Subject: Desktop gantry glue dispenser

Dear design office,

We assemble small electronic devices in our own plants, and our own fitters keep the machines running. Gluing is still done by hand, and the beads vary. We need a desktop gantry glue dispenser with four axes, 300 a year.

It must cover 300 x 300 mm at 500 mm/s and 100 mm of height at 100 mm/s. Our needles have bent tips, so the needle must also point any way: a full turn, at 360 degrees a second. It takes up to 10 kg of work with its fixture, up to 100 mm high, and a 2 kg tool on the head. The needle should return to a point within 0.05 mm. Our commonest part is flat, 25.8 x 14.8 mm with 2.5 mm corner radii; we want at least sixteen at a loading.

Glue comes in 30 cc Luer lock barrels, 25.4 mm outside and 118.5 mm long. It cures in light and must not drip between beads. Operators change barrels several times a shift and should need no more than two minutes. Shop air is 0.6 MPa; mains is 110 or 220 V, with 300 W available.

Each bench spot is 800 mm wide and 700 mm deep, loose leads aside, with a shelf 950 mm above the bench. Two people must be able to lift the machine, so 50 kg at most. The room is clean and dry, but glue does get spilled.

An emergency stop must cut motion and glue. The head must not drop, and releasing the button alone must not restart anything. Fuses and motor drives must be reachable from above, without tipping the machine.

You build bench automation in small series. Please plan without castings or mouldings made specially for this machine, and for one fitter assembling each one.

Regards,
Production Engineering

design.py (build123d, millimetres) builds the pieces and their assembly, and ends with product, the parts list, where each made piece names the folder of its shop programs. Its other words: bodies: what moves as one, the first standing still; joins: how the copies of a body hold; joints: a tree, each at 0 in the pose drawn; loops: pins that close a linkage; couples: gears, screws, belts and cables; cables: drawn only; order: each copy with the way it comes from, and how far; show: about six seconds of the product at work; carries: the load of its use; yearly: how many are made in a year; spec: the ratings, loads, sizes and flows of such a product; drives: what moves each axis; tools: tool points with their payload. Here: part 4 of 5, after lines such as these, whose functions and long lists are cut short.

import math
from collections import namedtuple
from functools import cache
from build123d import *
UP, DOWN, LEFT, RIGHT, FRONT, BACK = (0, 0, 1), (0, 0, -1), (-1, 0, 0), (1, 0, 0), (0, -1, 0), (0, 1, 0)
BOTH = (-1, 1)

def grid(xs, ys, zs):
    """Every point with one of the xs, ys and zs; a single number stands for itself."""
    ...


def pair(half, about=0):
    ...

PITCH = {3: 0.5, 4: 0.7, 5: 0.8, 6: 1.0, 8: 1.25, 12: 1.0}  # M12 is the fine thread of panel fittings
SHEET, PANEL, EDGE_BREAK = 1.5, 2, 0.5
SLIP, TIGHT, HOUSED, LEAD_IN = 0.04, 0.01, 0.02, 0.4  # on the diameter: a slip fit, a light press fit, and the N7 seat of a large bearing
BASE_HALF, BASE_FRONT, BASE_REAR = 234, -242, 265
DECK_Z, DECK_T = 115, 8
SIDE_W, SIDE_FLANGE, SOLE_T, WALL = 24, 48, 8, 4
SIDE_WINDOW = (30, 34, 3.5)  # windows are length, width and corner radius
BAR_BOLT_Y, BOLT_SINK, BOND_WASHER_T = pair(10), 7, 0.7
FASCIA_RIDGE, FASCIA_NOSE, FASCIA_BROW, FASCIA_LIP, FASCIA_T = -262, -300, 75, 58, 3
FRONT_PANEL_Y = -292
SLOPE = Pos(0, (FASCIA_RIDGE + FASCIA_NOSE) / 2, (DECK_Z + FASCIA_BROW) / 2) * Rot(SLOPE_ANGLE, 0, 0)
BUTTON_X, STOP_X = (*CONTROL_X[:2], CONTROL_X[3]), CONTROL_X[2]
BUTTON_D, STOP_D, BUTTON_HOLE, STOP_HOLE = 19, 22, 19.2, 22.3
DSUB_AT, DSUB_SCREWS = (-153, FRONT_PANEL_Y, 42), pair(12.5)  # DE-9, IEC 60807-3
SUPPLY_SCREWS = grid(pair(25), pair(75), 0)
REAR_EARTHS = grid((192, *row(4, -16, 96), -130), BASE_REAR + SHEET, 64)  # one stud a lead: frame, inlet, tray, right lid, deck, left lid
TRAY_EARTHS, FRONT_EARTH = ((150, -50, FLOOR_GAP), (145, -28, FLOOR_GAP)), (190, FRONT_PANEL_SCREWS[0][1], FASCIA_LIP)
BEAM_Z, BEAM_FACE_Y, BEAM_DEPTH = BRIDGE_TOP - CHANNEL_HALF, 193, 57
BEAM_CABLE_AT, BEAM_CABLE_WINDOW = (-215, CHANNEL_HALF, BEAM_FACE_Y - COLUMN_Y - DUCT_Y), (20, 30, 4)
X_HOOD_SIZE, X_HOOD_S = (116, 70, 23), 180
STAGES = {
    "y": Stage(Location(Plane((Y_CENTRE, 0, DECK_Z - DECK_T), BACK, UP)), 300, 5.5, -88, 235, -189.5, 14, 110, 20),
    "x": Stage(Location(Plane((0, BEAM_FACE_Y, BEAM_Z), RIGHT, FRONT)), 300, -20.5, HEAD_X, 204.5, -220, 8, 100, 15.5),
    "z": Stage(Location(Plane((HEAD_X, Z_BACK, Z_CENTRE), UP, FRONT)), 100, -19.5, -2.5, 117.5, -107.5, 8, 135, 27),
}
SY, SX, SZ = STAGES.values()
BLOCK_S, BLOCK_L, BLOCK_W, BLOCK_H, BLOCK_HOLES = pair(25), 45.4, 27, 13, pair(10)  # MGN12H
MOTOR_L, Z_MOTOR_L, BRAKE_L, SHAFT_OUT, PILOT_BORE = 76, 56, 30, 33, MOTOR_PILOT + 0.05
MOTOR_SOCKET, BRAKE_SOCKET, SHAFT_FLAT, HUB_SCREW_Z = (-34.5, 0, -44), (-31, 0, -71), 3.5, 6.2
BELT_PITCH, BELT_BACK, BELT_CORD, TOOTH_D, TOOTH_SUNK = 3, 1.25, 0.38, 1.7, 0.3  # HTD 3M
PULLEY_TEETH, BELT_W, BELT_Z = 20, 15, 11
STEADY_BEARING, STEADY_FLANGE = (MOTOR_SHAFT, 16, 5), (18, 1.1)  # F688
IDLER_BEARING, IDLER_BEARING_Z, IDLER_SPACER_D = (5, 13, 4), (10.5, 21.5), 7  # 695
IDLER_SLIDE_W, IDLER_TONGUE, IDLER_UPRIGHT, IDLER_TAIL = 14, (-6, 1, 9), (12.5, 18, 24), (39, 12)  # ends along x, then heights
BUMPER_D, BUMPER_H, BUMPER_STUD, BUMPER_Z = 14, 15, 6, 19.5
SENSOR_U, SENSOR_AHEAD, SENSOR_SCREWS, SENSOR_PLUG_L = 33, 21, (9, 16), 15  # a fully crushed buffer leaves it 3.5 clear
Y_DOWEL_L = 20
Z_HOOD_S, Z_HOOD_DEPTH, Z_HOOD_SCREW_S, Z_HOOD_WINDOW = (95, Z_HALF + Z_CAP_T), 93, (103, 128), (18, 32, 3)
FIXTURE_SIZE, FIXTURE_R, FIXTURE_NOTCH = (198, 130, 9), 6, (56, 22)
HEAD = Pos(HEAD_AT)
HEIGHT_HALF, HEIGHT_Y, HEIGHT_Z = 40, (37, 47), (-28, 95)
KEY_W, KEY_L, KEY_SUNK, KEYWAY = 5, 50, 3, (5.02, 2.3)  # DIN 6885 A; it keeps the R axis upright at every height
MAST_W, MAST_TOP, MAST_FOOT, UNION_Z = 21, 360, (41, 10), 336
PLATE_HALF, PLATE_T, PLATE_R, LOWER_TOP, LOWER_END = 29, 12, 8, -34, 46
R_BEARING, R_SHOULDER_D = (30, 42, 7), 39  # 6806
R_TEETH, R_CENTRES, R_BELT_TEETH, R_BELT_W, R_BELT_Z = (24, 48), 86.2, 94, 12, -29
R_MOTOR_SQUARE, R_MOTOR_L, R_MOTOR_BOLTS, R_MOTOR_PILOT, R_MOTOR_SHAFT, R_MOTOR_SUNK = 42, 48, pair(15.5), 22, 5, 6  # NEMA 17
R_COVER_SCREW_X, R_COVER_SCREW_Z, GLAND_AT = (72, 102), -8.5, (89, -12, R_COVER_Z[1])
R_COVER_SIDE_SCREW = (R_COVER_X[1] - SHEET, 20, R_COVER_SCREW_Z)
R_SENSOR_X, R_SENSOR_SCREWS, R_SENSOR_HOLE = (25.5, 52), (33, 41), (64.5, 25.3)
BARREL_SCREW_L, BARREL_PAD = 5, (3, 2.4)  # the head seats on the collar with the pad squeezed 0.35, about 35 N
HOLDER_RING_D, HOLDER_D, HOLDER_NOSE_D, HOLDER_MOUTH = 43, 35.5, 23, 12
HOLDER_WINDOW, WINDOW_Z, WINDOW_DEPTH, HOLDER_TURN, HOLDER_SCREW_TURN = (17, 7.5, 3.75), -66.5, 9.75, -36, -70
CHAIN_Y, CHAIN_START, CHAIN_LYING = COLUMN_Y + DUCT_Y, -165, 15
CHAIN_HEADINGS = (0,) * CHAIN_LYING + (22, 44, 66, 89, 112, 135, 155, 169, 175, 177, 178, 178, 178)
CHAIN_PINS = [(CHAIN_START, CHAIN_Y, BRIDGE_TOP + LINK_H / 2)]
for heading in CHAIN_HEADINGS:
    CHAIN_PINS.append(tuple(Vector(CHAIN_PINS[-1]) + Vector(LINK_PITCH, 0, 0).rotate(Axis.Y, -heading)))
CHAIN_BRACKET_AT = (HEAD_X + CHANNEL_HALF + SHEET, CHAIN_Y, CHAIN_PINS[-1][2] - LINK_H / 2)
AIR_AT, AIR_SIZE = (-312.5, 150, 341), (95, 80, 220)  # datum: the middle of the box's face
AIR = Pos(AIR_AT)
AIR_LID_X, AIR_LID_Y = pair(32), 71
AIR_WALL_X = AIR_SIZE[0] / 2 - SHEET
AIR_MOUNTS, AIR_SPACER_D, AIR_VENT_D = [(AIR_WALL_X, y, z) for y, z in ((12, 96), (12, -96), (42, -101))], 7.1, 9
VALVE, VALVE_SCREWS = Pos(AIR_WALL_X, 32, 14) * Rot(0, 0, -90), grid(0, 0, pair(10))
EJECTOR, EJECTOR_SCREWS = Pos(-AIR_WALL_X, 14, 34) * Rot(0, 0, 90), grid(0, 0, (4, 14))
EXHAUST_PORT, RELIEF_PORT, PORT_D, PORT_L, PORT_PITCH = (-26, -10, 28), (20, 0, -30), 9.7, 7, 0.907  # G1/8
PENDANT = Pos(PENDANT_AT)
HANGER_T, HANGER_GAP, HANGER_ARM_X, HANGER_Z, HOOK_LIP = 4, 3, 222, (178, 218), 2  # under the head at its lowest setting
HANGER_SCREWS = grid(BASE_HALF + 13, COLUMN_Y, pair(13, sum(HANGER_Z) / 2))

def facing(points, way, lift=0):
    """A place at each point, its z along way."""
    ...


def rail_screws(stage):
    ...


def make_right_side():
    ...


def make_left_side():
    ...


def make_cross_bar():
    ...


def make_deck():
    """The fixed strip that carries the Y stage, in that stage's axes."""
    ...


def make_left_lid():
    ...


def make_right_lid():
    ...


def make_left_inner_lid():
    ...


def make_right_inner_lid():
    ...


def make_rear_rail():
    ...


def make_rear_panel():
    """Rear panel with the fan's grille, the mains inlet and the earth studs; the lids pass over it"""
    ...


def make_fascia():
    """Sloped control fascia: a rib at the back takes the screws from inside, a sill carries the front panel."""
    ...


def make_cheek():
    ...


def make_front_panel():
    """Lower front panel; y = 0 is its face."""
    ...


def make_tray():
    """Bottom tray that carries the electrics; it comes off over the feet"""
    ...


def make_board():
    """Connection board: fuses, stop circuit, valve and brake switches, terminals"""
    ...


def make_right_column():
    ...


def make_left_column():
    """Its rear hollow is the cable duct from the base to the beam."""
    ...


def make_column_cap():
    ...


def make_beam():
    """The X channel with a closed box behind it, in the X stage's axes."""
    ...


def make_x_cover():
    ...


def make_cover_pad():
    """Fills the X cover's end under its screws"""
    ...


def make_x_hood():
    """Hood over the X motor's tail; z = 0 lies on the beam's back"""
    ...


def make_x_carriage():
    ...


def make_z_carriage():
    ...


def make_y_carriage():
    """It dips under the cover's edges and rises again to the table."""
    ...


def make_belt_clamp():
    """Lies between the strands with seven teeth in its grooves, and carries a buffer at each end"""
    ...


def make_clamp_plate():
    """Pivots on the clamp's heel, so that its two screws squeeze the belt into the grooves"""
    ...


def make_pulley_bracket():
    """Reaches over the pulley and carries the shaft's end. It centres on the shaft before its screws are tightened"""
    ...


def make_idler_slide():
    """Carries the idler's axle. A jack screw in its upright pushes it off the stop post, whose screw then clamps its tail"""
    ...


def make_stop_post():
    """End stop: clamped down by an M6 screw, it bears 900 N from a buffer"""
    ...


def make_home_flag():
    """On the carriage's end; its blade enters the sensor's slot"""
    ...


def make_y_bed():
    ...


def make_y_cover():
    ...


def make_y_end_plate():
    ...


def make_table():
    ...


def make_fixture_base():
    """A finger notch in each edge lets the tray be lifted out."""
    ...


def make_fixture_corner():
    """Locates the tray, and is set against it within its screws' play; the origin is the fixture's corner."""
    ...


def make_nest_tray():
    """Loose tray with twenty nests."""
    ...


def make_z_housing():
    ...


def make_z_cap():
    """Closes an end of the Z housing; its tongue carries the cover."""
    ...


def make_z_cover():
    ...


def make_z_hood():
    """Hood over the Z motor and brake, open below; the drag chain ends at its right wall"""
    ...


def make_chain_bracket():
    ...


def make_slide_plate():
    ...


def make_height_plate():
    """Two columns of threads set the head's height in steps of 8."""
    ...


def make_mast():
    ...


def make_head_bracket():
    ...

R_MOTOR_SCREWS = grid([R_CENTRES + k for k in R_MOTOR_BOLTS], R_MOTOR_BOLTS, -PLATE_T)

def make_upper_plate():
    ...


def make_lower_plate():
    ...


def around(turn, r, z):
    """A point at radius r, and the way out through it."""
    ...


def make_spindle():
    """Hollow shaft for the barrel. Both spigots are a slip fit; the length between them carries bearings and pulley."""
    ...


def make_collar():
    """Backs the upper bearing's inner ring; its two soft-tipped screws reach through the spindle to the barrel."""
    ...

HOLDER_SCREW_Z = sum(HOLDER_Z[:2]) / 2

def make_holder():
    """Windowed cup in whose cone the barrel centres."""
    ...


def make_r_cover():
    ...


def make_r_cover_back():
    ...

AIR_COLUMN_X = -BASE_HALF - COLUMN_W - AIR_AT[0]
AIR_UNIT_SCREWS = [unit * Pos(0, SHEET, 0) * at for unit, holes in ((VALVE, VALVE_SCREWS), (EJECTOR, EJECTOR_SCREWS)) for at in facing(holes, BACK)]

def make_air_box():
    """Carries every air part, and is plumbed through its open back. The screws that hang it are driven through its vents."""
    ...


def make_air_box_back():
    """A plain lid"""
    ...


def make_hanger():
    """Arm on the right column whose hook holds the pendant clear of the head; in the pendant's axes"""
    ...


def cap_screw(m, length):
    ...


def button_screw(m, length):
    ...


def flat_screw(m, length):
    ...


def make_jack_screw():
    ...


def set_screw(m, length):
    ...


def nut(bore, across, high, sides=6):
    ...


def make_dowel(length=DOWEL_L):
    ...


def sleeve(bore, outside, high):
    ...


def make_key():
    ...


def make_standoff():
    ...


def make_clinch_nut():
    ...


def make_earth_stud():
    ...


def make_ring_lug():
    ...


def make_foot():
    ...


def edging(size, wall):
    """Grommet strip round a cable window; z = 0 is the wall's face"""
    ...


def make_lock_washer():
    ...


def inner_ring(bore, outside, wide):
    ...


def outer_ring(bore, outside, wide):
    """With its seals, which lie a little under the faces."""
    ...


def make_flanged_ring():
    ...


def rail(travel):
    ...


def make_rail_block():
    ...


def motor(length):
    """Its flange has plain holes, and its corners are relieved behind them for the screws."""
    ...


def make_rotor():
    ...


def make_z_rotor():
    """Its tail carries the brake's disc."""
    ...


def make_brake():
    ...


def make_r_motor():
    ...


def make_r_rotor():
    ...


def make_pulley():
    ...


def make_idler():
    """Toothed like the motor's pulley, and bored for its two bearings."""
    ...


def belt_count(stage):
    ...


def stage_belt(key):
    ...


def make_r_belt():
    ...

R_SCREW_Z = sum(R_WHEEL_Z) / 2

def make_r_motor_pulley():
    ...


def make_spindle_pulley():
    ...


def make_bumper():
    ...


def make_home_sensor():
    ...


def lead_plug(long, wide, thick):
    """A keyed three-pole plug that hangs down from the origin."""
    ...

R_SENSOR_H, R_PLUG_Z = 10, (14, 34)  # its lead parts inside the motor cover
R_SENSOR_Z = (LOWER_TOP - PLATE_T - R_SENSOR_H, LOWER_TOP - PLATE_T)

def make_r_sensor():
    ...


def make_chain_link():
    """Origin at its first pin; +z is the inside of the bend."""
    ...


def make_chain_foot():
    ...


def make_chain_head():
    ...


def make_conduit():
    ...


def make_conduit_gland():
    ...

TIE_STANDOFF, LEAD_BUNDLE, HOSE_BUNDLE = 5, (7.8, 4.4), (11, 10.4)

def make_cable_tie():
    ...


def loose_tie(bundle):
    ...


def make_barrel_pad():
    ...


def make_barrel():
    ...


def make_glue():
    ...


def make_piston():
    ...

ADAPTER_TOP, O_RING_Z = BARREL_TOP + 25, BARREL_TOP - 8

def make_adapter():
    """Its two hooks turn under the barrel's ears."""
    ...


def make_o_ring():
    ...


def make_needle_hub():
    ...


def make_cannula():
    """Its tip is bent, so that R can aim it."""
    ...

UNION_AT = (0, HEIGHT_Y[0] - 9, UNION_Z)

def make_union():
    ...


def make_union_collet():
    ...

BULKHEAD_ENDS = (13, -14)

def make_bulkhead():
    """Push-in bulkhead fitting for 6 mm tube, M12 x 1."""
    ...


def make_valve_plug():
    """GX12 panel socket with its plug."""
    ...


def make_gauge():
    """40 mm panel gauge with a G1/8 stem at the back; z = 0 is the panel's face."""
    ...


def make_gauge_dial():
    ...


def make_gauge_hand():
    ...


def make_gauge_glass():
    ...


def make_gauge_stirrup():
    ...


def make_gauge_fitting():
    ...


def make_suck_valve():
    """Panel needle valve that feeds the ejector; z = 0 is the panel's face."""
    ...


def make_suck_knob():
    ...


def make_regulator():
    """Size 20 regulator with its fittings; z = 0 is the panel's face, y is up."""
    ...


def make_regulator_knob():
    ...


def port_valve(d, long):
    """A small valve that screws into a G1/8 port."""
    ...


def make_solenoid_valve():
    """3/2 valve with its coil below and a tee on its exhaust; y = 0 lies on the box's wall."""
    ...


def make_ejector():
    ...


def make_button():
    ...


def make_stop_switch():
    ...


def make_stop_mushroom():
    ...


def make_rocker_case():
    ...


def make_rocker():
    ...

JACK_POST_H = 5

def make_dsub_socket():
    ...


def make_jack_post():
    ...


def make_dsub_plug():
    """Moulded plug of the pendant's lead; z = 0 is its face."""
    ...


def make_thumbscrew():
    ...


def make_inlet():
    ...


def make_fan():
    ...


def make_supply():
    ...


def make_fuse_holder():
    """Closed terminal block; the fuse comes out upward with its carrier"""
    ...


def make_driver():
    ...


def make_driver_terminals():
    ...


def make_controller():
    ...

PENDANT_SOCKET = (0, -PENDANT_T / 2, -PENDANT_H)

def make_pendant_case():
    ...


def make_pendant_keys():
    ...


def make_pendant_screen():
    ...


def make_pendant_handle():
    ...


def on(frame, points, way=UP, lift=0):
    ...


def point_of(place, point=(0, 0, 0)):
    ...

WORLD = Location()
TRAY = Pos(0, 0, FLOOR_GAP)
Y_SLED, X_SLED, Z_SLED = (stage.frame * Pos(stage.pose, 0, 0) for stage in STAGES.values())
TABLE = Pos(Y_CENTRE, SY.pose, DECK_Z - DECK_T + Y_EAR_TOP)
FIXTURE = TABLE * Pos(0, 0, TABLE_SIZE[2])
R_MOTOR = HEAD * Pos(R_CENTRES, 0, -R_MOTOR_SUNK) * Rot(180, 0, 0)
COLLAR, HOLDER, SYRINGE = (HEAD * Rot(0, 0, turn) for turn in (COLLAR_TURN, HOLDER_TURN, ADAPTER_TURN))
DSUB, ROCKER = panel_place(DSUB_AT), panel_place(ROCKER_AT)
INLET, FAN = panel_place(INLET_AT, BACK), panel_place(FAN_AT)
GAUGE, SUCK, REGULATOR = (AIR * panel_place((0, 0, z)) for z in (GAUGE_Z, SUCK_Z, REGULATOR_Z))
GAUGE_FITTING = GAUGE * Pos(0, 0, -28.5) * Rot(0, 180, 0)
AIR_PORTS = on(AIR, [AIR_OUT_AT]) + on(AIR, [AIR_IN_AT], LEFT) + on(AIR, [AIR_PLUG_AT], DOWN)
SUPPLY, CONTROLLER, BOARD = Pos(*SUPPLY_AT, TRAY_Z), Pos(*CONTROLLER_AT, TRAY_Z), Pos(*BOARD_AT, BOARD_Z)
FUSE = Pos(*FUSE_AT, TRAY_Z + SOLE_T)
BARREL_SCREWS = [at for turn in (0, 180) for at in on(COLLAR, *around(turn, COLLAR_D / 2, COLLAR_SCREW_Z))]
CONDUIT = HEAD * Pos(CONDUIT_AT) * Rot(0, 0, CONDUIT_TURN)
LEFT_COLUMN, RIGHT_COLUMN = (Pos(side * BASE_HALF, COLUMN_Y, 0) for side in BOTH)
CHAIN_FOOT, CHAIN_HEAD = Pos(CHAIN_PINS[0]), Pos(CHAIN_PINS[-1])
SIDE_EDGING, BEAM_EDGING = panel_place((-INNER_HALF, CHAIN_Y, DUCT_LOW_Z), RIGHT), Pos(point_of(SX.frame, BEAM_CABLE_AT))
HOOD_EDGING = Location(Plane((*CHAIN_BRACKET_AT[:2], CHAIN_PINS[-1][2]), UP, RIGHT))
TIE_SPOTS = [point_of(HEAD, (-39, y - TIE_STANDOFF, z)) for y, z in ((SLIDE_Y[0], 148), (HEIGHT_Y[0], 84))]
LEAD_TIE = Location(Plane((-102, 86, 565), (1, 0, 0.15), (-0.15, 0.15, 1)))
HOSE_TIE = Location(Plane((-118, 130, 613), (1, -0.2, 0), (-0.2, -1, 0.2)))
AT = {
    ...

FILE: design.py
    "R motor screw": on(HEAD, R_MOTOR_SCREWS, DOWN),
    "R set screw": (on(HEAD, [(R_CENTRES - 2, 0, R_SCREW_Z)], LEFT, 4) + on(HEAD, [((R_BEARING[0] + TIGHT) / 2, 0, R_SCREW_Z)], RIGHT, 4)
                    + on(COLLAR, *around(90, (R_BEARING[0] - SLIP) / 2, 7), 4) + on(HOLDER, *around(HOLDER_SCREW_TURN, (R_BEARING[0] - SLIP) / 2, HOLDER_SCREW_Z), 4)),
    "Barrel screw": BARREL_SCREWS,
    "Barrel pad": BARREL_SCREWS,
    "R sensor screw": on(HEAD, grid(R_SENSOR_SCREWS, 0, R_SENSOR_Z[0]), DOWN, -3.5),
    "R cover screw": [at for side in BOTH for at in on(HEAD, grid(R_COVER_SCREW_X, side * PLATE_HALF, R_COVER_SCREW_Z), (0, side, 0), SHEET)] + on(HEAD, [R_COVER_SIDE_SCREW], RIGHT, SHEET),
    "Cable tie": [Pos(p) for p in TIE_SPOTS],
    "Bulkhead": AIR_PORTS[:2],
    "Port nut": [port * Pos(0, 0, -SHEET) * Rot(180, 0, 0) for port in AIR_PORTS],
    "Air unit screw": [AIR * at for at in AIR_UNIT_SCREWS],
    "Air box spacer": on(AIR, AIR_MOUNTS, LEFT, AIR_WALL_X - AIR_COLUMN_X),
    "Air box screw": [at for side in BOTH for at in on(AIR, grid(AIR_LID_X, AIR_LID_Y, side * AIR_SIZE[2] / 2), (0, 0, side))],
    "Air box nut": [at for side in BOTH for at in on(AIR, grid(AIR_LID_X, AIR_LID_Y, side * AIR_SIZE[2] / 2), (0, 0, -side), 2 * SHEET)],
    "Air mount screw": on(AIR, AIR_MOUNTS, LEFT),
    "Hanger screw": facing(HANGER_SCREWS, FRONT, HANGER_T),
}


def copies(name, piece):
    return [at * piece for at in AT[name]]


if __name__ == "__main__":
    assembly = Compound(children=[
        Pos(-BASE_HALF, 0, 0) * make_left_side(),  # Left side-1
        SIDE_EDGING * edging(SIDE_WINDOW, WALL),  # Side edging-1
        Pos(BASE_HALF, 0, 0) * make_right_side(),  # Right side-1
        *copies("Cross bar", make_cross_bar()),  # Cross bar
        *copies("Cross bar dowel", make_dowel()),  # Cross bar dowel
        *copies("Cross bar washer", sleeve(6.4, 10, BOND_WASHER_T)),  # Cross bar washer
        *copies("Cross bar bolt", cap_screw(6, 30)),  # Cross bar bolt
        SY.frame * make_deck(),  # Deck-1
        *copies("Deck screw", flat_screw(5, 16)),  # Deck screw
        *copies("Y dowel", make_dowel(Y_DOWEL_L)),  # Y dowel
        WORLD * make_left_lid(),  # Left lid-1
        WORLD * make_right_lid(),  # Right lid-1
        WORLD * make_left_inner_lid(),  # Left inner lid-1
        WORLD * make_right_inner_lid(),  # Right inner lid-1
        *copies("Lid screw", flat_screw(4, 16)),  # Lid screw
        WORLD * make_fascia(),  # Fascia-1
        *copies("Fascia screw", cap_screw(5, 50)),  # Fascia screw
        *copies("Cheek", make_cheek()),  # Cheek
        *copies("Cheek screw", button_screw(3, 10)),  # Cheek screw
        Pos(0, FRONT_PANEL_Y, 0) * make_front_panel(),  # Front panel-1
        *copies("Front panel screw", button_screw(4, 8)),  # Front panel screw
        Pos(0, BASE_REAR, 0) * make_rear_panel(),  # Rear panel-1
        *copies("Rear panel screw", button_screw(4, 10)),  # Rear panel screw
        Pos(0, BASE_REAR + SHEET, DECK_Z) * make_rear_rail(),  # Rear rail-1
        *copies("Rear rail screw", cap_screw(5, 25)),  # Rear rail screw
        TRAY * make_tray(),  # Tray-1
        *copies("Tray nut", make_clinch_nut()),  # Tray nut
        *copies("Tray screw", button_screw(4, 10)),  # Tray screw
        *copies("Foot", make_foot()),  # Foot
        *copies("Button", make_button()),  # Button
        *copies("Button nut", nut(BUTTON_D, 22, 3)),  # Button nut
        SLOPE * Pos(STOP_X, 0, 0) * make_stop_switch(),  # Stop switch-1
        SLOPE * Pos(STOP_X, 0, 0) * make_stop_mushroom(),  # Stop mushroom-1
        SLOPE * Pos(STOP_X, 0, -FASCIA_T - 4) * nut(STOP_D, 26, 4, 12),  # Stop nut-1
        ROCKER * make_rocker_case(),  # Mains switch-1
        ROCKER * make_rocker(),  # Mains rocker-1
        DSUB * make_dsub_socket(),  # Pendant socket-1
        *copies("Jack post", make_jack_post()),  # Jack post
        *copies("Jack post nut", nut(3, 5.5, 2.4)),  # Jack post nut
        INLET * make_inlet(),  # Mains inlet-1
        *copies("Inlet screw", button_screw(3, 8)),  # Inlet screw
        *copies("Inlet nut", nut(3, 5.5, 2.4)),  # Inlet nut
        FAN * make_fan(),  # Fan-1
        *copies("Fan screw", button_screw(4, 20)),  # Fan screw
        *copies("Fan nut", nut(4, 7, 3.2)),  # Fan nut
        SUPPLY * make_supply(),  # Power supply-1
        *copies("Supply screw", button_screw(4, 5)),  # Supply screw
        FUSE * make_fuse_holder(),  # Fuse holder-1
        *copies("Fuse screw", button_screw(3, 8)),  # Fuse screw
        *copies("Stepper driver", make_driver()),  # Stepper driver
        *copies("Driver terminals", make_driver_terminals()),  # Driver terminals
        *copies("Driver screw", button_screw(3, 8)),  # Driver screw
        CONTROLLER * make_controller(),  # Motion controller-1
        *copies("Controller screw", button_screw(3, 6)),  # Controller screw
        *copies("Standoff", make_standoff()),  # Standoff
        BOARD * make_board(),  # Connection board-1
        *copies("Board screw", button_screw(3, 6)),  # Board screw
        *copies("Earth stud", make_earth_stud()),  # Earth stud
        *copies("Ring lug", make_ring_lug()),  # Ring lug
        *copies("Lock washer", make_lock_washer()),  # Lock washer
        *copies("Earth nut", nut(4, 7, 3.2)),  # Earth nut
        *copies("Earth screw", button_screw(4, 8)),  # Earth screw
        *copies("Lid earth screw", button_screw(4, 5)),  # Lid earth screw
        LEFT_COLUMN * make_left_column(),  # Left column-1
        RIGHT_COLUMN * make_right_column(),  # Right column-1
        *copies("Column dowel", make_dowel()),  # Column dowel
        *copies("Column washer", sleeve(6.4, 10, BOND_WASHER_T)),  # Column washer
        *copies("Column bolt", cap_screw(6, 30)),  # Column bolt
        *copies("Column cap", make_column_cap()),  # Column cap
        *copies("Column cap screw", button_screw(3, 8)),  # Column cap screw
        SX.frame * make_beam(),  # Beam-1
        BEAM_EDGING * edging(BEAM_CABLE_WINDOW, WALL),  # Beam edging-1
        *copies("Cover pad", make_cover_pad()),  # Cover pad
        SX.frame * make_x_cover(),  # X cover-1
        *copies("X cover screw", button_screw(4, 16)),  # X cover screw
        SX.frame * Pos(X_HOOD_S, 0, -BEAM_DEPTH) * make_x_hood(),  # X hood-1
        *copies("X hood screw", button_screw(4, 8)),  # X hood screw
        *copies("Long rail", rail(SX.travel)),  # Long rail
        *copies("Short rail", rail(SZ.travel)),  # Short rail
        *copies("Rail screw", cap_screw(3, 8)),  # Rail screw
        *copies("Rail block", make_rail_block()),  # Rail block
        *copies("Block screw short", cap_screw(3, 6)),  # Block screw short
        *copies("Block screw", cap_screw(3, 12)),  # Block screw
        *copies("Motor", motor(MOTOR_L)),  # Motor
        *copies("Rotor", make_rotor()),  # Rotor
        SZ.frame * Pos(SZ.motor, 0, 0) * motor(Z_MOTOR_L),  # Z motor-1
        SZ.frame * Pos(SZ.motor, 0, 0) * make_z_rotor(),  # Z rotor-1
        SZ.frame * Pos(SZ.motor, 0, 0) * make_brake(),  # Z brake-1
        *copies("Motor screw", cap_screw(5, 12)),  # Motor screw
        *copies("Pulley", make_pulley()),  # Pulley
        *copies("Pulley screw", set_screw(4, 4)),  # Pulley screw
        *copies("Pulley bracket", make_pulley_bracket()),  # Pulley bracket
        *copies("Pulley inner ring", inner_ring(*STEADY_BEARING)),  # Pulley inner ring
        *copies("Pulley outer ring", make_flanged_ring()),  # Pulley outer ring
        *copies("Pulley bracket screw", cap_screw(4, 20)),  # Pulley bracket screw
        *copies("Idler slide", make_idler_slide()),  # Idler slide
        *copies("Jack screw", make_jack_screw()),  # Jack screw
        *copies("Idler", make_idler()),  # Idler
        *copies("Idler inner ring", inner_ring(*IDLER_BEARING)),  # Idler inner ring
        *copies("Idler outer ring", outer_ring(*IDLER_BEARING)),  # Idler outer ring
        *copies("Idler foot", sleeve(IDLER_BEARING[0] + 0.1, IDLER_SPACER_D, IDLER_BEARING_Z[0] - IDLER_TONGUE[2])),  # Idler foot
        *copies("Idler spacer", sleeve(IDLER_BEARING[0] + 0.1, IDLER_SPACER_D, IDLER_BEARING_Z[1] - IDLER_BEARING_Z[0] - IDLER_BEARING[2])),  # Idler spacer
        *copies("Idler screw", button_screw(5, 25)),  # Idler screw
        SY.frame * Pos(SY.motor, 0, BELT_Z) * stage_belt("y"),  # Y belt-1
        SX.frame * Pos(SX.motor, 0, BELT_Z) * stage_belt("x"),  # X belt-1
        SZ.frame * Pos(SZ.motor, 0, BELT_Z) * stage_belt("z"),  # Z belt-1
        *copies("Belt clamp", make_belt_clamp()),  # Belt clamp
        *copies("Clamp plate", make_clamp_plate()),  # Clamp plate
        *copies("Clamp plate screw", button_screw(3, 10)),  # Clamp plate screw
        *copies("Clamp dowel", make_dowel()),  # Clamp dowel
        *copies("Clamp screw", flat_screw(3, 10)),  # Clamp screw
        *copies("Bumper", make_bumper()),  # Bumper
        *copies("Stop post", make_stop_post()),  # Stop post
        *copies("Bumper screw", cap_screw(6, 16)),  # Bumper screw
        *copies("Idler post screw", cap_screw(6, 20)),  # Idler post screw
        *copies("Home sensor", make_home_sensor()),  # Home sensor
        *copies("Sensor plug", lead_plug(SENSOR_PLUG_L - 6, 8, 4.5)),  # Sensor plug
        *copies("Sensor screw", button_screw(3, 8)),  # Sensor screw
        *copies("Home flag", make_home_flag()),  # Home flag
        *copies("Flag screw", button_screw(3, 6)),  # Flag screw
        SY.frame * make_y_bed(),  # Y bed-1
        *copies("Y bed screw", flat_screw(5, 16)),  # Y bed screw
        SY.frame * make_y_cover(),  # Y cover-1
        *copies("Y end plate", make_y_end_plate()),  # Y end plate
        *copies("Y end screw", button_screw(4, 10)),  # Y end screw
        Y_SLED * make_y_carriage(),  # Y carriage-1
        TABLE * make_table(),  # Table-1
        *copies("Table screw", cap_screw(4, 12)),  # Table screw
        *copies("Fixture dowel", make_dowel()),  # Fixture dowel
        FIXTURE * make_fixture_base(),  # Fixture base-1
        *copies("Fixture screw", flat_screw(4, 16)),  # Fixture screw
        *copies("Fixture corner", make_fixture_corner()),  # Fixture corner
        *copies("Corner screw", cap_screw(3, 12)),  # Corner screw
        FIXTURE * Pos(0, 0, FIXTURE_SIZE[2]) * make_nest_tray(),  # Nest tray-1
        X_SLED * make_x_carriage(),  # X carriage-1
        *copies("Z housing dowel", make_dowel()),  # Z housing dowel
        SZ.frame * make_z_housing(),  # Z housing-1
        *copies("Z housing screw", flat_screw(5, 16)),  # Z housing screw
        *copies("Z cap", make_z_cap()),  # Z cap
        *copies("Z cap screw", cap_screw(4, 12)),  # Z cap screw
        SZ.frame * make_z_cover(),  # Z cover-1
        *copies("Z cover screw", button_screw(4, 8)),  # Z cover screw
        SZ.frame * make_z_hood(),  # Z hood-1

        HOOD_EDGING * edging(Z_HOOD_WINDOW, SHEET),  # Hood edging-1
        *copies("Hood nut", make_clinch_nut()),  # Hood nut
        *copies("Z hood screw", button_screw(3, 8)),  # Z hood screw
        Pos(CHAIN_BRACKET_AT) * make_chain_bracket(),  # Chain bracket-1
        *copies("Chain nut", make_clinch_nut()),  # Chain nut
        *copies("Chain bracket screw", button_screw(3, 5)),  # Chain bracket screw
        CHAIN_FOOT * make_chain_foot(),  # Chain foot-1
        *copies("Chain link", make_chain_link()),  # Chain link
        CHAIN_HEAD * make_chain_head(),  # Chain head-1
        *copies("Chain screw", button_screw(3, 6)),  # Chain screw
        Z_SLED * make_z_carriage(),  # Z carriage-1
        HEAD * make_slide_plate(),  # Slide plate-1
        *copies("Slide screw", cap_screw(5, 12)),  # Slide screw
        *copies("Slide dowel", make_dowel()),  # Slide dowel
        *copies("Height plate dowel", make_dowel()),  # Height plate dowel
        HEAD * make_height_plate(),  # Height plate-1
        *copies("Height plate screw", cap_screw(5, 12)),  # Height plate screw
        HEAD * Pos(0, HEIGHT_Y[0] + KEY_SUNK, 0) * make_key(),  # Height key-1
        HEAD * make_mast(),  # Mast-1
        *copies("Mast screw", cap_screw(3, 10)),  # Mast screw
        HEAD * Pos(UNION_AT) * make_union(),  # Union-1
        HEAD * Pos(UNION_AT) * make_union_collet(),  # Union collet-1
        on(HEAD, [(0, HEIGHT_Y[1], UNION_Z)], BACK, -4)[0] * cap_screw(3, 12),  # Union screw-1
        HEAD * make_head_bracket(),  # Head bracket-1
        *copies("Bracket screw", cap_screw(4, 16)),  # Bracket screw
        HEAD * make_upper_plate(),  # Upper plate-1
        HEAD * make_lower_plate(),  # Lower plate-1
        *copies("Plate dowel", make_dowel()),  # Plate dowel
        *copies("Plate screw", cap_screw(4, 12)),  # Plate screw
        *copies("R inner ring", inner_ring(*R_BEARING)),  # R inner ring
        *copies("R outer ring", outer_ring(*R_BEARING)),  # R outer ring
        R_MOTOR * make_r_motor(),  # R motor-1
        R_MOTOR * make_r_rotor(),  # R rotor-1
        *copies("R motor screw", cap_screw(3, 10)),  # R motor screw
        HEAD * Pos(R_CENTRES, 0, 0) * make_r_motor_pulley(),  # R motor pulley-1
        HEAD * make_spindle_pulley(),  # Spindle pulley-1
        HEAD * Pos(R_CENTRES, 0, R_BELT_Z) * make_r_belt(),  # R belt-1
        COLLAR * make_spindle(),  # Spindle-1
        COLLAR * make_collar(),  # Collar-1
        HOLDER * make_holder(),  # Holder-1
        *copies("R set screw", set_screw(4, 4)),  # R set screw
        on(HEAD, *around(0, HOLDER_RING_D / 2, HOLDER_SCREW_Z))[0] * cap_screw(3, 6),  # Home dog-1
        HEAD * make_r_sensor(),  # R sensor-1
        *copies("R sensor screw", cap_screw(3, 12)),  # R sensor screw
        HEAD * Pos(*R_SENSOR_HOLE, R_PLUG_Z[1]) * Rot(0, 0, 90) * lead_plug(R_PLUG_Z[1] - R_PLUG_Z[0], 7, 5),  # R sensor plug-1
        HEAD * make_r_cover(),  # R cover-1
        HEAD * make_r_cover_back(),  # R cover back-1
        *copies("R cover screw", button_screw(3, 6)),  # R cover screw
        HEAD * Pos(GLAND_AT) * make_conduit_gland(),  # Conduit gland-1
        HEAD * Pos(GLAND_AT) * Pos(0, 0, -SHEET - 4) * nut(16, 20, 4),  # Gland nut-1
        CONDUIT * make_conduit(),  # Conduit-1
        LEAD_TIE * loose_tie(LEAD_BUNDLE),  # Lead tie-1
        HOSE_TIE * loose_tie(HOSE_BUNDLE),  # Hose tie-1
        *copies("Cable tie", make_cable_tie()),  # Cable tie
        SYRINGE * make_barrel(),  # Barrel-1
        SYRINGE * make_glue(),  # Glue-1
        SYRINGE * make_piston(),  # Piston-1
        SYRINGE * make_adapter(),  # Barrel adapter-1
        SYRINGE * Pos(0, 0, O_RING_Z) * make_o_ring(),  # Adapter seal-1
        *copies("Barrel screw", cap_screw(4, BARREL_SCREW_L)),  # Barrel screw
        *copies("Barrel pad", make_barrel_pad()),  # Barrel pad
        HEAD * make_needle_hub(),  # Needle hub-1
        HEAD * make_cannula(),  # Needle-1
        AIR * make_air_box(),  # Air box-1
        AIR * make_air_box_back(),  # Air box back-1
        *copies("Air box nut", make_clinch_nut()),  # Air box nut
        *copies("Air box screw", button_screw(3, 6)),  # Air box screw
        *copies("Air box spacer", sleeve(4.2, AIR_SPACER_D, AIR_COLUMN_X - AIR_WALL_X)),  # Air box spacer
        *copies("Air mount screw", button_screw(4, 16)),  # Air mount screw
        GAUGE * make_gauge(),  # Gauge-1
        GAUGE * make_gauge_dial(),  # Gauge dial-1
        GAUGE * make_gauge_hand(),  # Gauge hand-1
        GAUGE * make_gauge_glass(),  # Gauge glass-1
        GAUGE * make_gauge_stirrup(),  # Gauge stirrup-1
        GAUGE_FITTING * make_gauge_fitting(),  # Gauge fitting-1
        SUCK * make_suck_valve(),  # Suck-back valve-1
        SUCK * make_suck_knob(),  # Suck-back knob-1
        SUCK * nut(14, 17.5, 3.5, 12),  # Suck-back nut-1
        REGULATOR * make_regulator(),  # Regulator-1
        REGULATOR * make_regulator_knob(),  # Regulator knob-1
        REGULATOR * nut(30, 36, 8, 16),  # Regulator nut-1
        on(REGULATOR, [RELIEF_PORT], RIGHT)[0] * port_valve(12, 22),  # Relief valve-1
        AIR * VALVE * make_solenoid_valve(),  # Solenoid valve-1
        AIR * VALVE * Pos(EXHAUST_PORT) * port_valve(12, 34),  # Exhaust valve-1
        AIR * EJECTOR * make_ejector(),  # Ejector-1
        *copies("Air unit screw", button_screw(3, 8)),  # Air unit screw
        *copies("Bulkhead", make_bulkhead()),  # Bulkhead
        *copies("Valve plug", make_valve_plug()),  # Valve plug
        *copies("Port nut", nut(12, 14, 3)),  # Port nut
        PENDANT * make_hanger(),  # Pendant hanger-1
        *copies("Hanger screw", button_screw(4, 12)),  # Hanger screw
        PENDANT * make_pendant_case(),  # Pendant-1
        PENDANT * make_pendant_keys(),  # Pendant keys-1
        PENDANT * make_pendant_screen(),  # Pendant screen-1
        PENDANT * make_pendant_handle(),  # Pendant handle-1
        *copies("Pendant plug", make_dsub_plug()),  # Pendant plug
        *copies("Thumbscrew", make_thumbscrew()),  # Thumbscrew
    ])


# ================================================================ the pieces
def made(material, finish, *names):
    return {name: {"folder": name.lower().replace(" ", "_"), "material": material, "finish": finish} for name in names}


def standard(bought, *names):
    return {name: {"bought": bought, "finish": "stainless steel"} for name in names}


def unit(bought, material, finish, grams=None, *threads, **more):
    return {"bought": bought, "material": material, "finish": finish, **({"grams": grams} if grams else {}), **({"threads": list(threads)} if threads else {}), **more}


def thread(male, d, start, end, pitch=None):
    return {"male": male, "d": d, "pitch": pitch or PITCH[d], "from": list(start), "to": list(end)}


def taps(d, points, way, depth):
    return [thread(False, d, p, Vector(p) - Vector(way) * depth) for p in points]


def port(point, way):
    return thread(False, PORT_D, point, Vector(point) - Vector(way) * (PORT_L + 1), PORT_PITCH)


def axial(male, d, pitch, low, high):
    return thread(male, d, (0, 0, low), (0, 0, high), pitch)


ALUMINIUM, BLACK, ORANGE, LAMINATE, GREY_COAT = "aluminium", "black plastic", "#f08a24 plastic", "#b8500c plastic", "#c9cacd paint"
MOTOR_NAME = "stepper motor NEMA 23, 57 x 76, 1.9 N m, 3 A, shaft 8 x 33"
Z_MOTOR_NAME = "stepper motor NEMA 23, 57 x 56, 1.2 N m, 3 A, shaft 8 x 33, with power-off brake 2 N m, 24 V 4 W"
R_MOTOR_NAME = "stepper motor NEMA 17, 42 x 48, 0.5 N m, 1.7 A"
GUIDE_NAME, CHAIN_NAME, GAUGE_NAME = "linear guide MGN12H, preload Z1", "drag chain 17 x 30, R55", "pressure gauge 40 mm, 1 MPa, G1/8"
DRIVER_NAME, PENDANT_NAME = "stepper driver DM542, 20 to 50 V, 4.2 A", "teach pendant 5 V 1 W, RS-232"
STOP_NAME, ROCKER_NAME = "emergency stop switch 22 mm, two NC contacts, twist release", "rocker switch KCD4, two poles, 250 V 16 A"
SUCK_NAME, REGULATOR_NAME = "panel needle valve for 4 mm tube", "air regulator AR2000, 0.05 to 0.7 MPa, with push-in fittings"
UNION_NAME, NEEDLE_NAME = "push-in rotary union, reducing 6 to 4 mm", "bent Luer lock dispensing needle 18 G"
IDLER_NAME, STEADY_NAME = "toothed idler HTD 3M, 20 teeth, on two 695-2Z bearings with spacers", "flanged ball bearing F688-2Z, 8 x 16 x 5"
SENSOR_NAME, SOFT_TIP_NAME = "slotted photo sensor 24 V 15 mA, NPN, 5 mm slot, with keyed three-pole plug", "soft-tip cap screw M4 x 5 with polyurethane pad, 90 Shore A"
PORT_THREAD = axial(True, PORT_D, PORT_PITCH, -PORT_L, 0)

PIECES = {
    **made("aluminium 6063-T6", ALUMINIUM, "Left side", "Right side", "Fascia", "Left column", "Right column", "Beam", "Y bed", "Y cover", "Y carriage",
           "X carriage", "Z carriage", "Z housing"),
    **made("aluminium 6061-T6", ALUMINIUM, "Cross bar", "Deck", "Left lid", "Right lid", "Left inner lid", "Right inner lid", "Rear rail", "Cover pad", "Pulley bracket", "Idler slide", "Belt clamp", "Stop post",
           "Table", "Z cap", "Slide plate", "Height plate", "Mast", "Head bracket", "Upper plate", "Lower plate", "Spindle", "Collar", "Holder"),
    **made("aluminium 5052-H32", ALUMINIUM, "Cheek", "Front panel", "Column cap", "X cover", "X hood", "Y end plate", "Z cover", "R cover", "R cover back"),
    **made("steel DC01", GREY_COAT, "Z hood"),
    **made("structural steel S355", GREY_COAT, "Pendant hanger"),
    **made("steel DC01", "white paint", "Air box", "Air box back"),
    **made("steel DC01", "zinc steel", "Rear panel", "Tray", "Home flag", "Chain bracket"),
    **made("structural steel S355", "zinc steel", "Clamp plate"),
    **made("phenolic laminate", LAMINATE, "Fixture base", "Fixture corner", "Nest tray"),
    **made("FR4", "green plastic", "Connection board"),
    # Set screws, and all screws on a motor, idler, end stop or moving axis, are fitted with medium thread locker.
    "Home dog": {"bought": "ISO4762 M3x6", "finish": "blackened steel"},  # carbon steel, 1 mm from the R sensor's face
    **standard("ISO4762 M3x6", "Block screw short"),
    **standard("ISO4762 M3x8", "Rail screw"),
    **standard("ISO4762 M3x10", "R motor screw", "Mast screw"),
    **standard("ISO4762 M3x12", "Block screw", "R sensor screw", "Union screw", "Corner screw"),
    **standard("ISO4762 M4x12", "Table screw", "Z cap screw", "Plate screw"),
    **standard("ISO4762 M4x16", "Bracket screw"),
    **standard("ISO4762 M4x20", "Pulley bracket screw"),
    **standard("ISO4762 M5x12", "Slide screw", "Height plate screw", "Motor screw"),
    **standard("ISO4762 M5x25", "Rear rail screw"),
    **standard("ISO4762 M5x50", "Fascia screw"),
    **standard("ISO4762 M6x16", "Bumper screw"),
    **standard("ISO4762 M6x20", "Idler post screw"),
    **standard("ISO4762 M6x30", "Cross bar bolt", "Column bolt"),
    **standard("ISO7380 M3x5", "Chain bracket screw"),
    **standard("ISO7380 M3x6", "Controller screw", "Board screw", "Flag screw", "Chain screw", "R cover screw", "Air box screw"),
    **standard("ISO7380 M3x8", "Inlet screw", "Fuse screw", "Driver screw", "Column cap screw", "Sensor screw", "Z hood screw", "Air unit screw"),
    **standard("ISO7380 M3x10", "Cheek screw", "Clamp plate screw"),
    **standard("ISO7380 M4x5", "Supply screw", "Lid earth screw"),
    **standard("ISO7380 M4x8", "Front panel screw", "X hood screw", "Z cover screw", "Earth screw"),
    **standard("ISO7380 M4x10", "Rear panel screw", "Tray screw", "Y end screw"),
    **standard("ISO7380 M4x12", "Hanger screw"),
    **standard("ISO7380 M4x16", "X cover screw", "Air mount screw"),
    **standard("ISO7380 M4x20", "Fan screw"),
    **standard("ISO7380 M5x25", "Idler screw"),
    **standard("ISO10642 M3x10", "Clamp screw"),
    **standard("ISO10642 M4x16", "Fixture screw", "Lid screw"),
    **standard("ISO10642 M5x16", "Deck screw", "Y bed screw", "Z housing screw"),
    **standard("ISO4017 M4x8", "Jack screw"),
    **standard("ISO4026 M4x4", "Pulley screw", "R set screw"),
    **standard("ISO2338 4x12", "Column dowel", "Fixture dowel", "Z housing dowel", "Height plate dowel", "Plate dowel", "Cross bar dowel", "Clamp dowel", "Slide dowel"),
    **standard("ISO2338 4x20", "Y dowel"),
    **standard("STANDOFF M3x10", "Standoff"),
    **standard("STUD M4x12", "Earth stud"),
    **standard("CLINCH M3", "Tray nut", "Hood nut", "Chain nut", "Air box nut"),
    **standard("ISO4032 M3", "Inlet nut", "Jack post nut"),
    **standard("ISO4032 M4", "Earth nut", "Fan nut"),
    "Idler": unit(IDLER_NAME, "aluminium 6061-T6", ALUMINIUM),
    **{name: unit(IDLER_NAME, "bearing steel 100Cr6", "steel") for name in ("Idler inner ring", "Idler outer ring", "Idler foot", "Idler spacer")},
    **{name: unit(STEADY_NAME, "bearing steel 100Cr6", "steel") for name in ("Pulley inner ring", "Pulley outer ring")},
    "Height key": unit("parallel key DIN 6885 A 5 x 5 x 50", "steel", "steel"),
    "R inner ring": unit("ball bearing 6806-2RS, 30 x 42 x 7", "bearing steel 100Cr6", "steel", 8),
    "R outer ring": unit("ball bearing 6806-2RS, 30 x 42 x 7", "bearing steel 100Cr6", "steel", 18),
    "Long rail": unit(GUIDE_NAME, "bearing steel 100Cr6", "steel", 276),
    "Short rail": unit(GUIDE_NAME, "bearing steel 100Cr6", "steel", 146),
    "Rail block": unit(GUIDE_NAME, "bearing steel 100Cr6", "steel", 54, *taps(3, grid(BLOCK_HOLES, BLOCK_HOLES, BLOCK_H), UP, 3.8)),
    "Motor": unit(MOTOR_NAME, "steel", "black paint", 780),
    "Rotor": unit(MOTOR_NAME, "steel", "steel", 320),
    "Z motor": unit(Z_MOTOR_NAME, "steel", "black paint", 500),
    "Z rotor": unit(Z_MOTOR_NAME, "steel", "steel", 250),
    "Z brake": unit(Z_MOTOR_NAME, "steel", "zinc steel", 300),
    "R motor": unit(R_MOTOR_NAME, "steel", "black paint", 270, *taps(3, grid(R_MOTOR_BOLTS, R_MOTOR_BOLTS, 0), UP, 6)),
    "R rotor": unit(R_MOTOR_NAME, "steel", "steel", 90),
    "Pulley": unit("timing pulley HTD 3M, 20 teeth, bore 8", "aluminium 6061-T6", ALUMINIUM, None, *taps(4, [(-8, 0, HUB_SCREW_Z)], LEFT, 4)),
    "R motor pulley": unit("timing pulley HTD 3M, 24 teeth, bore 5", "aluminium 6061-T6", ALUMINIUM, None, *taps(4, [(-9.8, 0, R_SCREW_Z)], LEFT, 7.3)),
    "Spindle pulley": unit("timing pulley HTD 3M, 48 teeth, bore 30", "aluminium 6061-T6", ALUMINIUM, None, *taps(4, [(21, 0, R_SCREW_Z)], RIGHT, 6)),
    **{f"{k.upper()} belt": unit(f"timing belt HTD {belt_count(s) * BELT_PITCH}-3M-15, steel cords", "rubber", "black rubber") for k, s in STAGES.items()},
    "R belt": unit("timing belt HTD 282-3M-12", "rubber", "black rubber"),
    "Bumper": unit("cellular polyurethane buffer 14 x 15 with M4 stud, 2.2 J", "rubber", "black rubber", None, axial(True, 4, PITCH[4], -BUMPER_STUD, 0)),
    "Home sensor": unit(SENSOR_NAME, "PBT-GF30", BLACK),
    "Sensor plug": unit(SENSOR_NAME, "PA6", "white plastic"),
    "R sensor plug": unit("keyed in-line plug and socket, three poles, 3 A", "PA6", BLACK),
    "R sensor": unit("flat inductive proximity sensor 24 V 10 mA, NPN, 3 mm", "PBT-GF30", BLACK),
    **{name: unit(CHAIN_NAME, "PA6-GF30", "#232325 plastic") for name in ("Chain foot", "Chain link", "Chain head")},
    "Conduit": unit("slit corrugated conduit 14 mm", "PA6", BLACK, 10),
    "Conduit gland": unit("split conduit fitting M16 x 1.5", "PA6", BLACK, None, axial(True, 16, 1.5, -8, 0)),
    "Gland nut": unit("lock nut M16 x 1.5", "PA6", BLACK, None, axial(False, 16, 1.5, 0, 4)),
    "Cable tie": unit("cable tie 3.2 mm with self-adhesive base", "PA6", BLACK),
    **{name: unit("cable tie 3.2 mm", "PA6", BLACK) for name in ("Lead tie", "Hose tie")},
    **{f"{name} edging": unit(f"rubber grommet strip for a {wall:g} mm wall", "rubber", "black rubber") for name, wall in (("Side", WALL), ("Beam", WALL), ("Hood", SHEET))},
    **{name: unit("serrated safety washer 6.4 x 10 x 0.7", "spring steel", "zinc steel") for name in ("Cross bar washer", "Column washer")},
    "Air box spacer": unit("self-clinching spacer 4.2 x 7.1 x 6.5", "steel", "zinc steel"),
    "Lock washer": unit("toothed lock washer DIN 6797 A 4.3", "spring steel", "zinc steel"),
    "Foot": unit("rubber machine foot 40 x 22 on a steel plate, M8", "rubber", "black rubber", 45, axial(True, 8, 1.25, 0, SOLE_T)),
    "Barrel": unit("syringe barrel 30 cc, Luer lock, 0.7 MPa", "PP", "clear"),
    "Barrel screw": unit(SOFT_TIP_NAME, "stainless steel 304", "stainless steel", None, axial(True, 4, PITCH[4], -BARREL_SCREW_L, 0)),
    "Barrel pad": unit(SOFT_TIP_NAME, "rubber", "black rubber"),
    "Glue": unit("UV-curing adhesive resin, 20 cc", "resin", "#1676c0 plastic", prop=True),
    "Piston": unit("wiper piston 30 cc", "HDPE", "white plastic"),
    "Barrel adapter": unit("barrel adapter 30 cc", "acetal (POM)", "#17703a plastic"),
    "Adapter seal": {"bought": "ORING 19x2"},
    "Needle hub": unit(NEEDLE_NAME, "PP", "#2c1470 plastic"),
    "Needle": unit(NEEDLE_NAME, "stainless steel 304", "stainless steel"),
    "Union": unit(UNION_NAME, "PBT-GF30", "#e9e7e1 plastic", None, *taps(3, [(0, 9, 0)], BACK, 6.5)),
    "Union collet": unit(UNION_NAME, "acetal (POM)", "#0c4fd0 plastic"),
    "Gauge": unit(GAUGE_NAME, "stainless steel 304", "chrome", 70, axial(True, 9.7, 0.907, -40, -26)),
    "Gauge dial": unit(GAUGE_NAME, "aluminium 5052-H32", "white paint"),
    "Gauge hand": unit(GAUGE_NAME, "aluminium 5052-H32", "black paint"),
    "Gauge glass": unit(GAUGE_NAME, "PC", "clear"),
    "Gauge stirrup": unit("panel stirrup for a 40 mm gauge", "steel DC01", "zinc steel"),
    "Gauge fitting": unit("push-in elbow G1/8 female, 4 mm", "brass C360", "chrome", None, axial(False, 9.7, 0.907, 0, 13)),
    "Suck-back valve": unit(SUCK_NAME, "brass C360", "chrome", 45, axial(True, 14, 1, -SHEET, 6)),
    "Suck-back knob": unit(SUCK_NAME, "ABS", BLACK),
    "Suck-back nut": unit("panel nut M14 x 1", "brass C360", "brass", None, axial(False, 14, 1, 0, 3.5)),
    "Regulator": unit(REGULATOR_NAME, "aluminium A380", "light grey paint", 200, axial(True, 30, 1.5, -SHEET, 10), port(RELIEF_PORT, RIGHT)),
    "Relief valve": unit("relief valve G1/8, set to 0.65 MPa", "brass C360", "brass", None, PORT_THREAD),
    "Regulator knob": unit(REGULATOR_NAME, "acetal (POM)", BLACK, 14),
    "Regulator nut": unit("panel nut M30 x 1.5", "acetal (POM)", BLACK, None, axial(False, 30, 1.5, 0, 8)),
    "Solenoid valve": unit("direct-acting 3/2 poppet solenoid valve 24 V 4 W, 3.5 mm2, vacuum to 0.8 MPa, with push-in fittings", "aluminium A380", "light grey paint", 130,
                           *taps(3, VALVE_SCREWS, BACK, 8), port(EXHAUST_PORT, UP)),
    "Exhaust valve": unit("check valve G1/8 with silencer, 10 mm2, opens at 5 kPa", "brass C360", "brass", None, PORT_THREAD),
    "Ejector": unit("vacuum ejector 0.5 mm with silencer", "aluminium 6061-T6", "blue paint", None, *taps(3, EJECTOR_SCREWS, BACK, 8)),
    "Bulkhead": unit("push-in bulkhead union 6 mm, M12 x 1", "brass C360", "chrome", None, axial(True, 12, 1, BULKHEAD_ENDS[1], 0)),
    "Valve plug": unit("circular connector GX12, two poles, 5 A", "zinc", "chrome", 14, axial(True, 12, 1, -9, 0)),
    "Port nut": unit("panel nut M12 x 1", "brass C360", "chrome", None, axial(False, 12, 1, 0, 3)),
    "Button": unit("metal push button 19 mm, two NO contacts, 24 V 3 A", "stainless steel 304", "chrome", 20, axial(True, BUTTON_D, 1, -18, 0)),
    "Button nut": unit("panel nut M19 x 1", "brass C360", "chrome", None, axial(False, BUTTON_D, 1, 0, 3)),
    "Stop switch": unit(STOP_NAME, "PA6", "#3a2626 plastic", 28, axial(True, STOP_D, 1, -16, 0)),
    "Stop mushroom": unit(STOP_NAME, "PC", "#b01818 plastic"),
    "Stop nut": unit("panel nut M22 x 1", "PA6", BLACK, None, axial(False, STOP_D, 1, 0, 4)),
    "Mains switch": unit(ROCKER_NAME, "PA6 V0", BLACK),
    "Mains rocker": unit(ROCKER_NAME, "PC V0", "#c01c10 plastic"),
    "Mains inlet": unit("IEC 60320 C14 inlet, 250 V 10 A", "PA6 V0", BLACK),
    "Fuse holder": unit("touch-proof two-pole mains terminal block, one pole with 5 x 20 mm fuse T 5 A, 250 V", "PA6 V0", BLACK),
    "Ring lug": unit("ring terminal M4, 1.5 mm2", "copper", "tin"),
    "Fan": unit("fan 60 x 15, 24 V 2 W", "PBT-GF30", BLACK, 35),
    "Power supply": unit("enclosed power supply LRS-350-24, 110 or 220 V in, 24 V 14.6 A 350 W", "aluminium 5052-H32", "zinc steel", 760, *taps(4, SUPPLY_SCREWS, DOWN, 4)),
    "Stepper driver": unit(DRIVER_NAME, "aluminium 6063-T6", "black paint", 230),
    "Driver terminals": unit(DRIVER_NAME, "PA6", "#3f9c5c plastic"),
    "Motion controller": unit("four-axis dispensing motion controller, 24 V 5 W, 100 kHz", "steel DC01", "dark grey paint", 420),
    "Pendant socket": unit("D-sub socket DE-9", "steel DC01", "zinc steel", 8),
    "Jack post": unit("D-sub jack post M3", "brass C360", "chrome", None, axial(True, 3, 0.5, -6, 0), axial(False, 3, 0.5, 0.4, JACK_POST_H - 1)),
    "Pendant plug": unit("moulded D-sub plug DE-9", "PVC", ORANGE),
    "Thumbscrew": unit("D-sub thumbscrew M3", "PVC", ORANGE, None, axial(True, 3, 0.5, -11, -7)),
    "Pendant": unit(PENDANT_NAME, "ABS", "#1b1b1c plastic", 300, *taps(3, [(x, *PENDANT_SOCKET[1:]) for x in DSUB_SCREWS], DOWN, 5)),
    "Pendant keys": unit(PENDANT_NAME, "silicone", "#dfe3e8 plastic"),
    "Pendant screen": unit(PENDANT_NAME, "glass", "#37383a plastic"),
    "Pendant handle": unit(PENDANT_NAME, "ABS", ORANGE),
}


# ================================================================ bodies and joints
def every(*names):
    return [f"{name}-{k + 1}" for name in names for k in range(len(AT[name]) if name in AT else 1)]


def share(name, k, of=3):
    """The k-th of equal shares of a piece's copies: Y, X and Z, or left and right."""
    found = every(name)
    return found[k * len(found) // of:(k + 1) * len(found) // of]


def shares(k, *names):
    return [copy for name in names for copy in share(name, k)]


def way_of(place, way=UP):
    return [round(v, 6) for v in Vector(point_of(place, way)) - place.position]


RIDING = ("Rail block", "Belt clamp", "Clamp plate", "Clamp plate screw", "Clamp dowel", "Clamp screw", "Bumper", "Home flag", "Flag screw")
STANDING = ("Motor screw", "Pulley bracket", "Pulley outer ring", "Pulley bracket screw", "Idler slide", "Jack screw", "Idler inner ring", "Idler foot", "Idler spacer", "Idler screw",
            "Stop post", "Bumper screw", "Idler post screw", "Home sensor", "Sensor plug", "Sensor screw")
MOTORS = {"y": ("Motor-1", "Rotor-1"), "x": ("Motor-2", "Rotor-2"), "z": ("Z motor-1", "Z rotor-1", "Z brake-1"), "r": ("R motor-1", "R rotor-1")}
LONG_RAIL_SCREWS = len(rail_screws(SY))
RAIL_SCREWS = {key: every("Rail screw")[k * LONG_RAIL_SCREWS:(k + 1) * LONG_RAIL_SCREWS] for k, key in enumerate(STAGES)}
RAILS = {"y": share("Long rail", 0, 2), "x": share("Long rail", 1, 2), "z": every("Short rail")}
BLOCK_SCREWS = {"y": every("Block screw short"), "x": share("Block screw", 0, 2), "z": share("Block screw", 1, 2)}
CARRIES = {"y": ("frame", "table"), "x": ("frame", "x carriage"), "z": ("x carriage", "z slide")}
# The bought chain's links stop at 0 and 23 degrees (R55), and it rolls through all of X: 12 links lie on the beam at the left end, 19 at the right.
FREE_LINKS = range(CHAIN_LYING, len(CHAIN_HEADINGS))


def link_body(k):
    return f"chain link {k + 1}" if k in FREE_LINKS else "frame"


BODIES = {
    "frame": ["Deck-1"],
    "table": shares(0, *RIDING) + BLOCK_SCREWS["y"] + every("Y carriage", "Table", "Table screw", "Fixture dowel", "Fixture base", "Fixture screw", "Fixture corner", "Corner screw", "Nest tray"),
    "x carriage": (shares(1, *RIDING) + BLOCK_SCREWS["x"] + shares(2, *STANDING) + RAILS["z"] + RAIL_SCREWS["z"] + share("Chain screw", 1, 2)
                   + every("X carriage", "Z housing dowel", "Z housing", "Z housing screw", "Z motor", "Z brake", "Z belt", "Z cap", "Z cap screw", "Z cover", "Z cover screw",
                           "Z hood", "Z hood screw", "Hood edging", "Hood nut", "Chain nut", "Chain bracket", "Chain bracket screw", "Chain head", "Lead tie", "Hose tie")),
    "z slide": (shares(2, *RIDING) + BLOCK_SCREWS["z"]
                + every("Z carriage", "Slide dowel", "Slide plate", "Slide screw", "Height plate dowel", "Height plate", "Height plate screw", "Height key", "Mast", "Mast screw",
                        "Union", "Union collet", "Union screw", "Head bracket", "Bracket screw", "Upper plate", "Lower plate", "Plate dowel", "Plate screw", "R outer ring", "R motor", "R motor screw", "R belt",
                        "R sensor", "R sensor screw", "R sensor plug", "R cover", "R cover back", "R cover screw", "Conduit gland", "Gland nut", "Conduit", "Cable tie")),
    "spindle": every("R set screw")[1:] + every("Spindle", "R inner ring", "Spindle pulley", "Collar", "Holder", "Home dog", "Barrel", "Glue", "Piston", "Barrel adapter",
                                                "Adapter seal", "Barrel screw", "Barrel pad", "Needle hub", "Needle"),
    "r rotor": ["R rotor-1", "R motor pulley-1", "R set screw-1"],
    **{f"{key} rotor": [MOTORS[key][1], *shares(k, "Pulley", "Pulley screw", "Pulley inner ring")] for k, key in enumerate(STAGES)},
    **{f"{key} idler": shares(k, "Idler", "Idler outer ring") for k, key in enumerate(STAGES)},
    **{link_body(k): [f"Chain link-{k + 1}"] for k in FREE_LINKS},
}

JOINTS, COUPLES = [], []
for k, (key, stage) in enumerate(STAGES.items()):
    (carrier, carried), ends = CARRIES[key], pair(stage.travel / 2, stage.middle - stage.pose)
    JOINTS += [
        {"name": key, "type": "slide", "on": carrier, "moves": carried, "at": point_of(stage.frame, (stage.pose, 0, stage.seat + 5)), "axis": way_of(stage.frame, RIGHT), "range": ends},
        {"name": f"{key} rotor", "type": "hinge", "on": carrier, "moves": f"{key} rotor", "at": point_of(stage.frame, (stage.motor, 0, 0)), "axis": way_of(stage.frame)},
        {"name": f"{key} idler", "type": "hinge", "on": carrier, "moves": f"{key} idler", "at": point_of(stage.frame, (stage.idler, 0, BELT_Z + BELT_W / 2)), "axis": way_of(stage.frame)},
    ]
    COUPLES += [
        # The clamp is no wheel: it holds one strand of the belt, which moves 60 mm a turn
        {"follows": f"{key} rotor", "drive": key, "ratio": -360 / (PULLEY_TEETH * BELT_PITCH), "between": shares(k, "Pulley", "Belt clamp"), "belt": f"{key.upper()} belt-1"},
        {"follows": f"{key} idler", "drive": f"{key} rotor", "between": shares(k, "Idler", "Pulley"), "belt": f"{key.upper()} belt-1"},
    ]
JOINTS += [
    {"name": "r", "type": "hinge", "on": "z slide", "moves": "spindle", "at": point_of(HEAD, (0, 0, R_SCREW_Z)), "axis": UP, "range": [-180, 180]},
    {"name": "r rotor", "type": "hinge", "on": "z slide", "moves": "r rotor", "at": point_of(R_MOTOR), "axis": UP},
    *[{"name": f"chain pin {k + 1}", "type": "hinge", "on": link_body(k - 1), "moves": link_body(k), "at": CHAIN_PINS[k], "axis": FRONT} for k in FREE_LINKS],
]
COUPLES.append({"follows": "r rotor", "drive": "r", "between": ["R motor pulley-1", "Spindle pulley-1"], "belt": "R belt-1"})

LEFT_DOWELS, RIGHT_DOWELS = every("Column dowel")[:4], every("Column dowel")[4:]
JOINS = [
    *[[dowel, part, "press"] for dowels, base in ((LEFT_DOWELS, "Left side-1"), (RIGHT_DOWELS, "Right side-1")) for dowel, part in zip(dowels, (base, base, "Beam-1", "Beam-1"))],
    *[[dowel, part, "press"] for name, part in (("Fixture dowel", "Table-1"), ("Z housing dowel", "X carriage-1"), ("Slide dowel", "Z carriage-1"), ("Height plate dowel", "Slide plate-1"),
                                                ("Height key", "Height plate-1"), ("R inner ring", "Spindle-1"), ("Standoff", "Tray-1"), ("Tray nut", "Tray-1"), ("Hood nut", "Z hood-1"),
                                                ("Chain nut", "Chain bracket-1"), ("Air box nut", "Air box back-1"), ("Air box spacer", "Air box-1")) for dowel in every(name)],
    *[[dowel, part, "press"] for dowel, part in zip(every("Cross bar dowel", "Y dowel"), every("Cross bar") * 2 + every("Cross bar")[::2])],
    *[[dowel, part, "press"] for dowel, part in zip(every("Plate dowel"), ("Upper plate-1", "Lower plate-1") * 2)],
    *[[stud, part, "press"] for stud, part in zip(every("Earth stud"), ["Rear panel-1"] * len(REAR_EARTHS) + ["Tray-1"] * len(TRAY_EARTHS) + ["Front panel-1"])],
    # The pulley's bearing is located by its bracket, and floats on the motor's shaft.
    *[[*shares(k, *names), "press"] for k in range(3) for names in (("Clamp dowel", "Belt clamp"), ("Pulley outer ring", "Pulley bracket"))],
    ["R outer ring-1", "Upper plate-1", "press"], ["R outer ring-2", "Lower plate-1", "press"],
    ["Cable tie-1", "Slide plate-1", "glue"], ["Cable tie-2", "Height plate-1", "glue"],
    ["Suck-back knob-1", "Suck-back valve-1", "press"], ["Mains switch-1", "Front panel-1", "snap"], ["Conduit-1", "Conduit gland-1", "snap"],
    ["Needle hub-1", "Barrel-1", "press"],  # a 6 % Luer taper, drawn tight by its lock thread
    ["Piston-1", "Barrel-1", "press"],  # a wiper that the air pushes down the bore
    ["Adapter seal-1", "Barrel-1", "press"], ["Adapter seal-1", "Barrel adapter-1", "press"],  # squeezed 20 %; the adapter's hooks take the air's thrust
    ["Nest tray-1", "Fixture base-1", "rests"], ["Pendant handle-1", "Pendant hanger-1", "rests"],
]


# ================================================================ order of assembly
def put(what, way=None, travel=30):
    return {"put": what, **({"from": list(way), "travel": travel} if way else {})}


def fit(found, travel=None):
    """Screws, nuts and pins go in along their own axes; those that point alike make one step."""
    steps = {}
    for copy in found:
        name, _, number = copy.rpartition("-")
        steps.setdefault(tuple(way_of(AT[name][int(number) - 1])), []).append(copy)
    return [put(alike, way, travel or 32) for way, alike in steps.items()]


def group(name, way, travel, *steps):
    return [{"group": name, "steps": list(steps)}, put([f"@{name}"], way, travel)]

def stage_steps(k, key):
    stage = STAGES[key]
    up, down, ahead, across = (way_of(stage.frame, way) for way in (UP, DOWN, RIGHT, BACK))
    slid_back = {"aside": dict.fromkeys(share("Rail block", k), [-50 * v for v in ahead])}
    return [
        put(RAILS[key], up), *fit(RAIL_SCREWS[key]),  # each rail is pushed against its shoulder while it is screwed down
        put(share("Rail block", k), ahead, stage.travel + 130),
        *group(f"{key} motor", down, 60, put(list(MOTORS[key])), put(share("Pulley", k), up, 35), *fit(share("Pulley screw", k), 10)), *fit(share("Motor screw", k), 95),
        *group(f"{key} idler slide", up, 30, put(share("Idler slide", k)), *fit(share("Jack screw", k), 10)),
        put(shares(k, "Idler", "Idler outer ring", "Idler inner ring", "Idler foot", "Idler spacer"), up),
        # The belt goes round the pulley and the loose idler, which is then drawn onto its slide and screwed down
        {"put": [f"{key.upper()} belt-1"], "in_place": "wound"}, *fit(share("Idler screw", k)),
        *group(f"{key} pulley bracket", up, 30, put(share("Pulley bracket", k)), put(shares(k, "Pulley inner ring", "Pulley outer ring"), up, 10)), *fit(share("Pulley bracket screw", k)),
        put(share("Stop post", k), up), *fit(shares(k, "Bumper screw", "Idler post screw")),  # the jack screw sets 110 N a strand before the idler's post is tightened
        put(shares(k, "Home sensor", "Sensor plug"), up, 40), *fit(share("Sensor screw", k)),
        *group(f"{key} clamp", up, 30, put(share("Belt clamp", k)), *fit(shares(k, "Clamp dowel", "Bumper"), 14)),
        *[step | slid_back for step in (put(share("Clamp plate", k), across, 5), *fit(share("Clamp plate screw", k), 12))],
        *group(f"{key} carriage", up, 40, put([f"{key.upper()} carriage-1"]), put(share("Home flag", k), ahead), *fit(share("Flag screw", k))),
        *fit(BLOCK_SCREWS[key] + share("Clamp screw", k)),
    ]
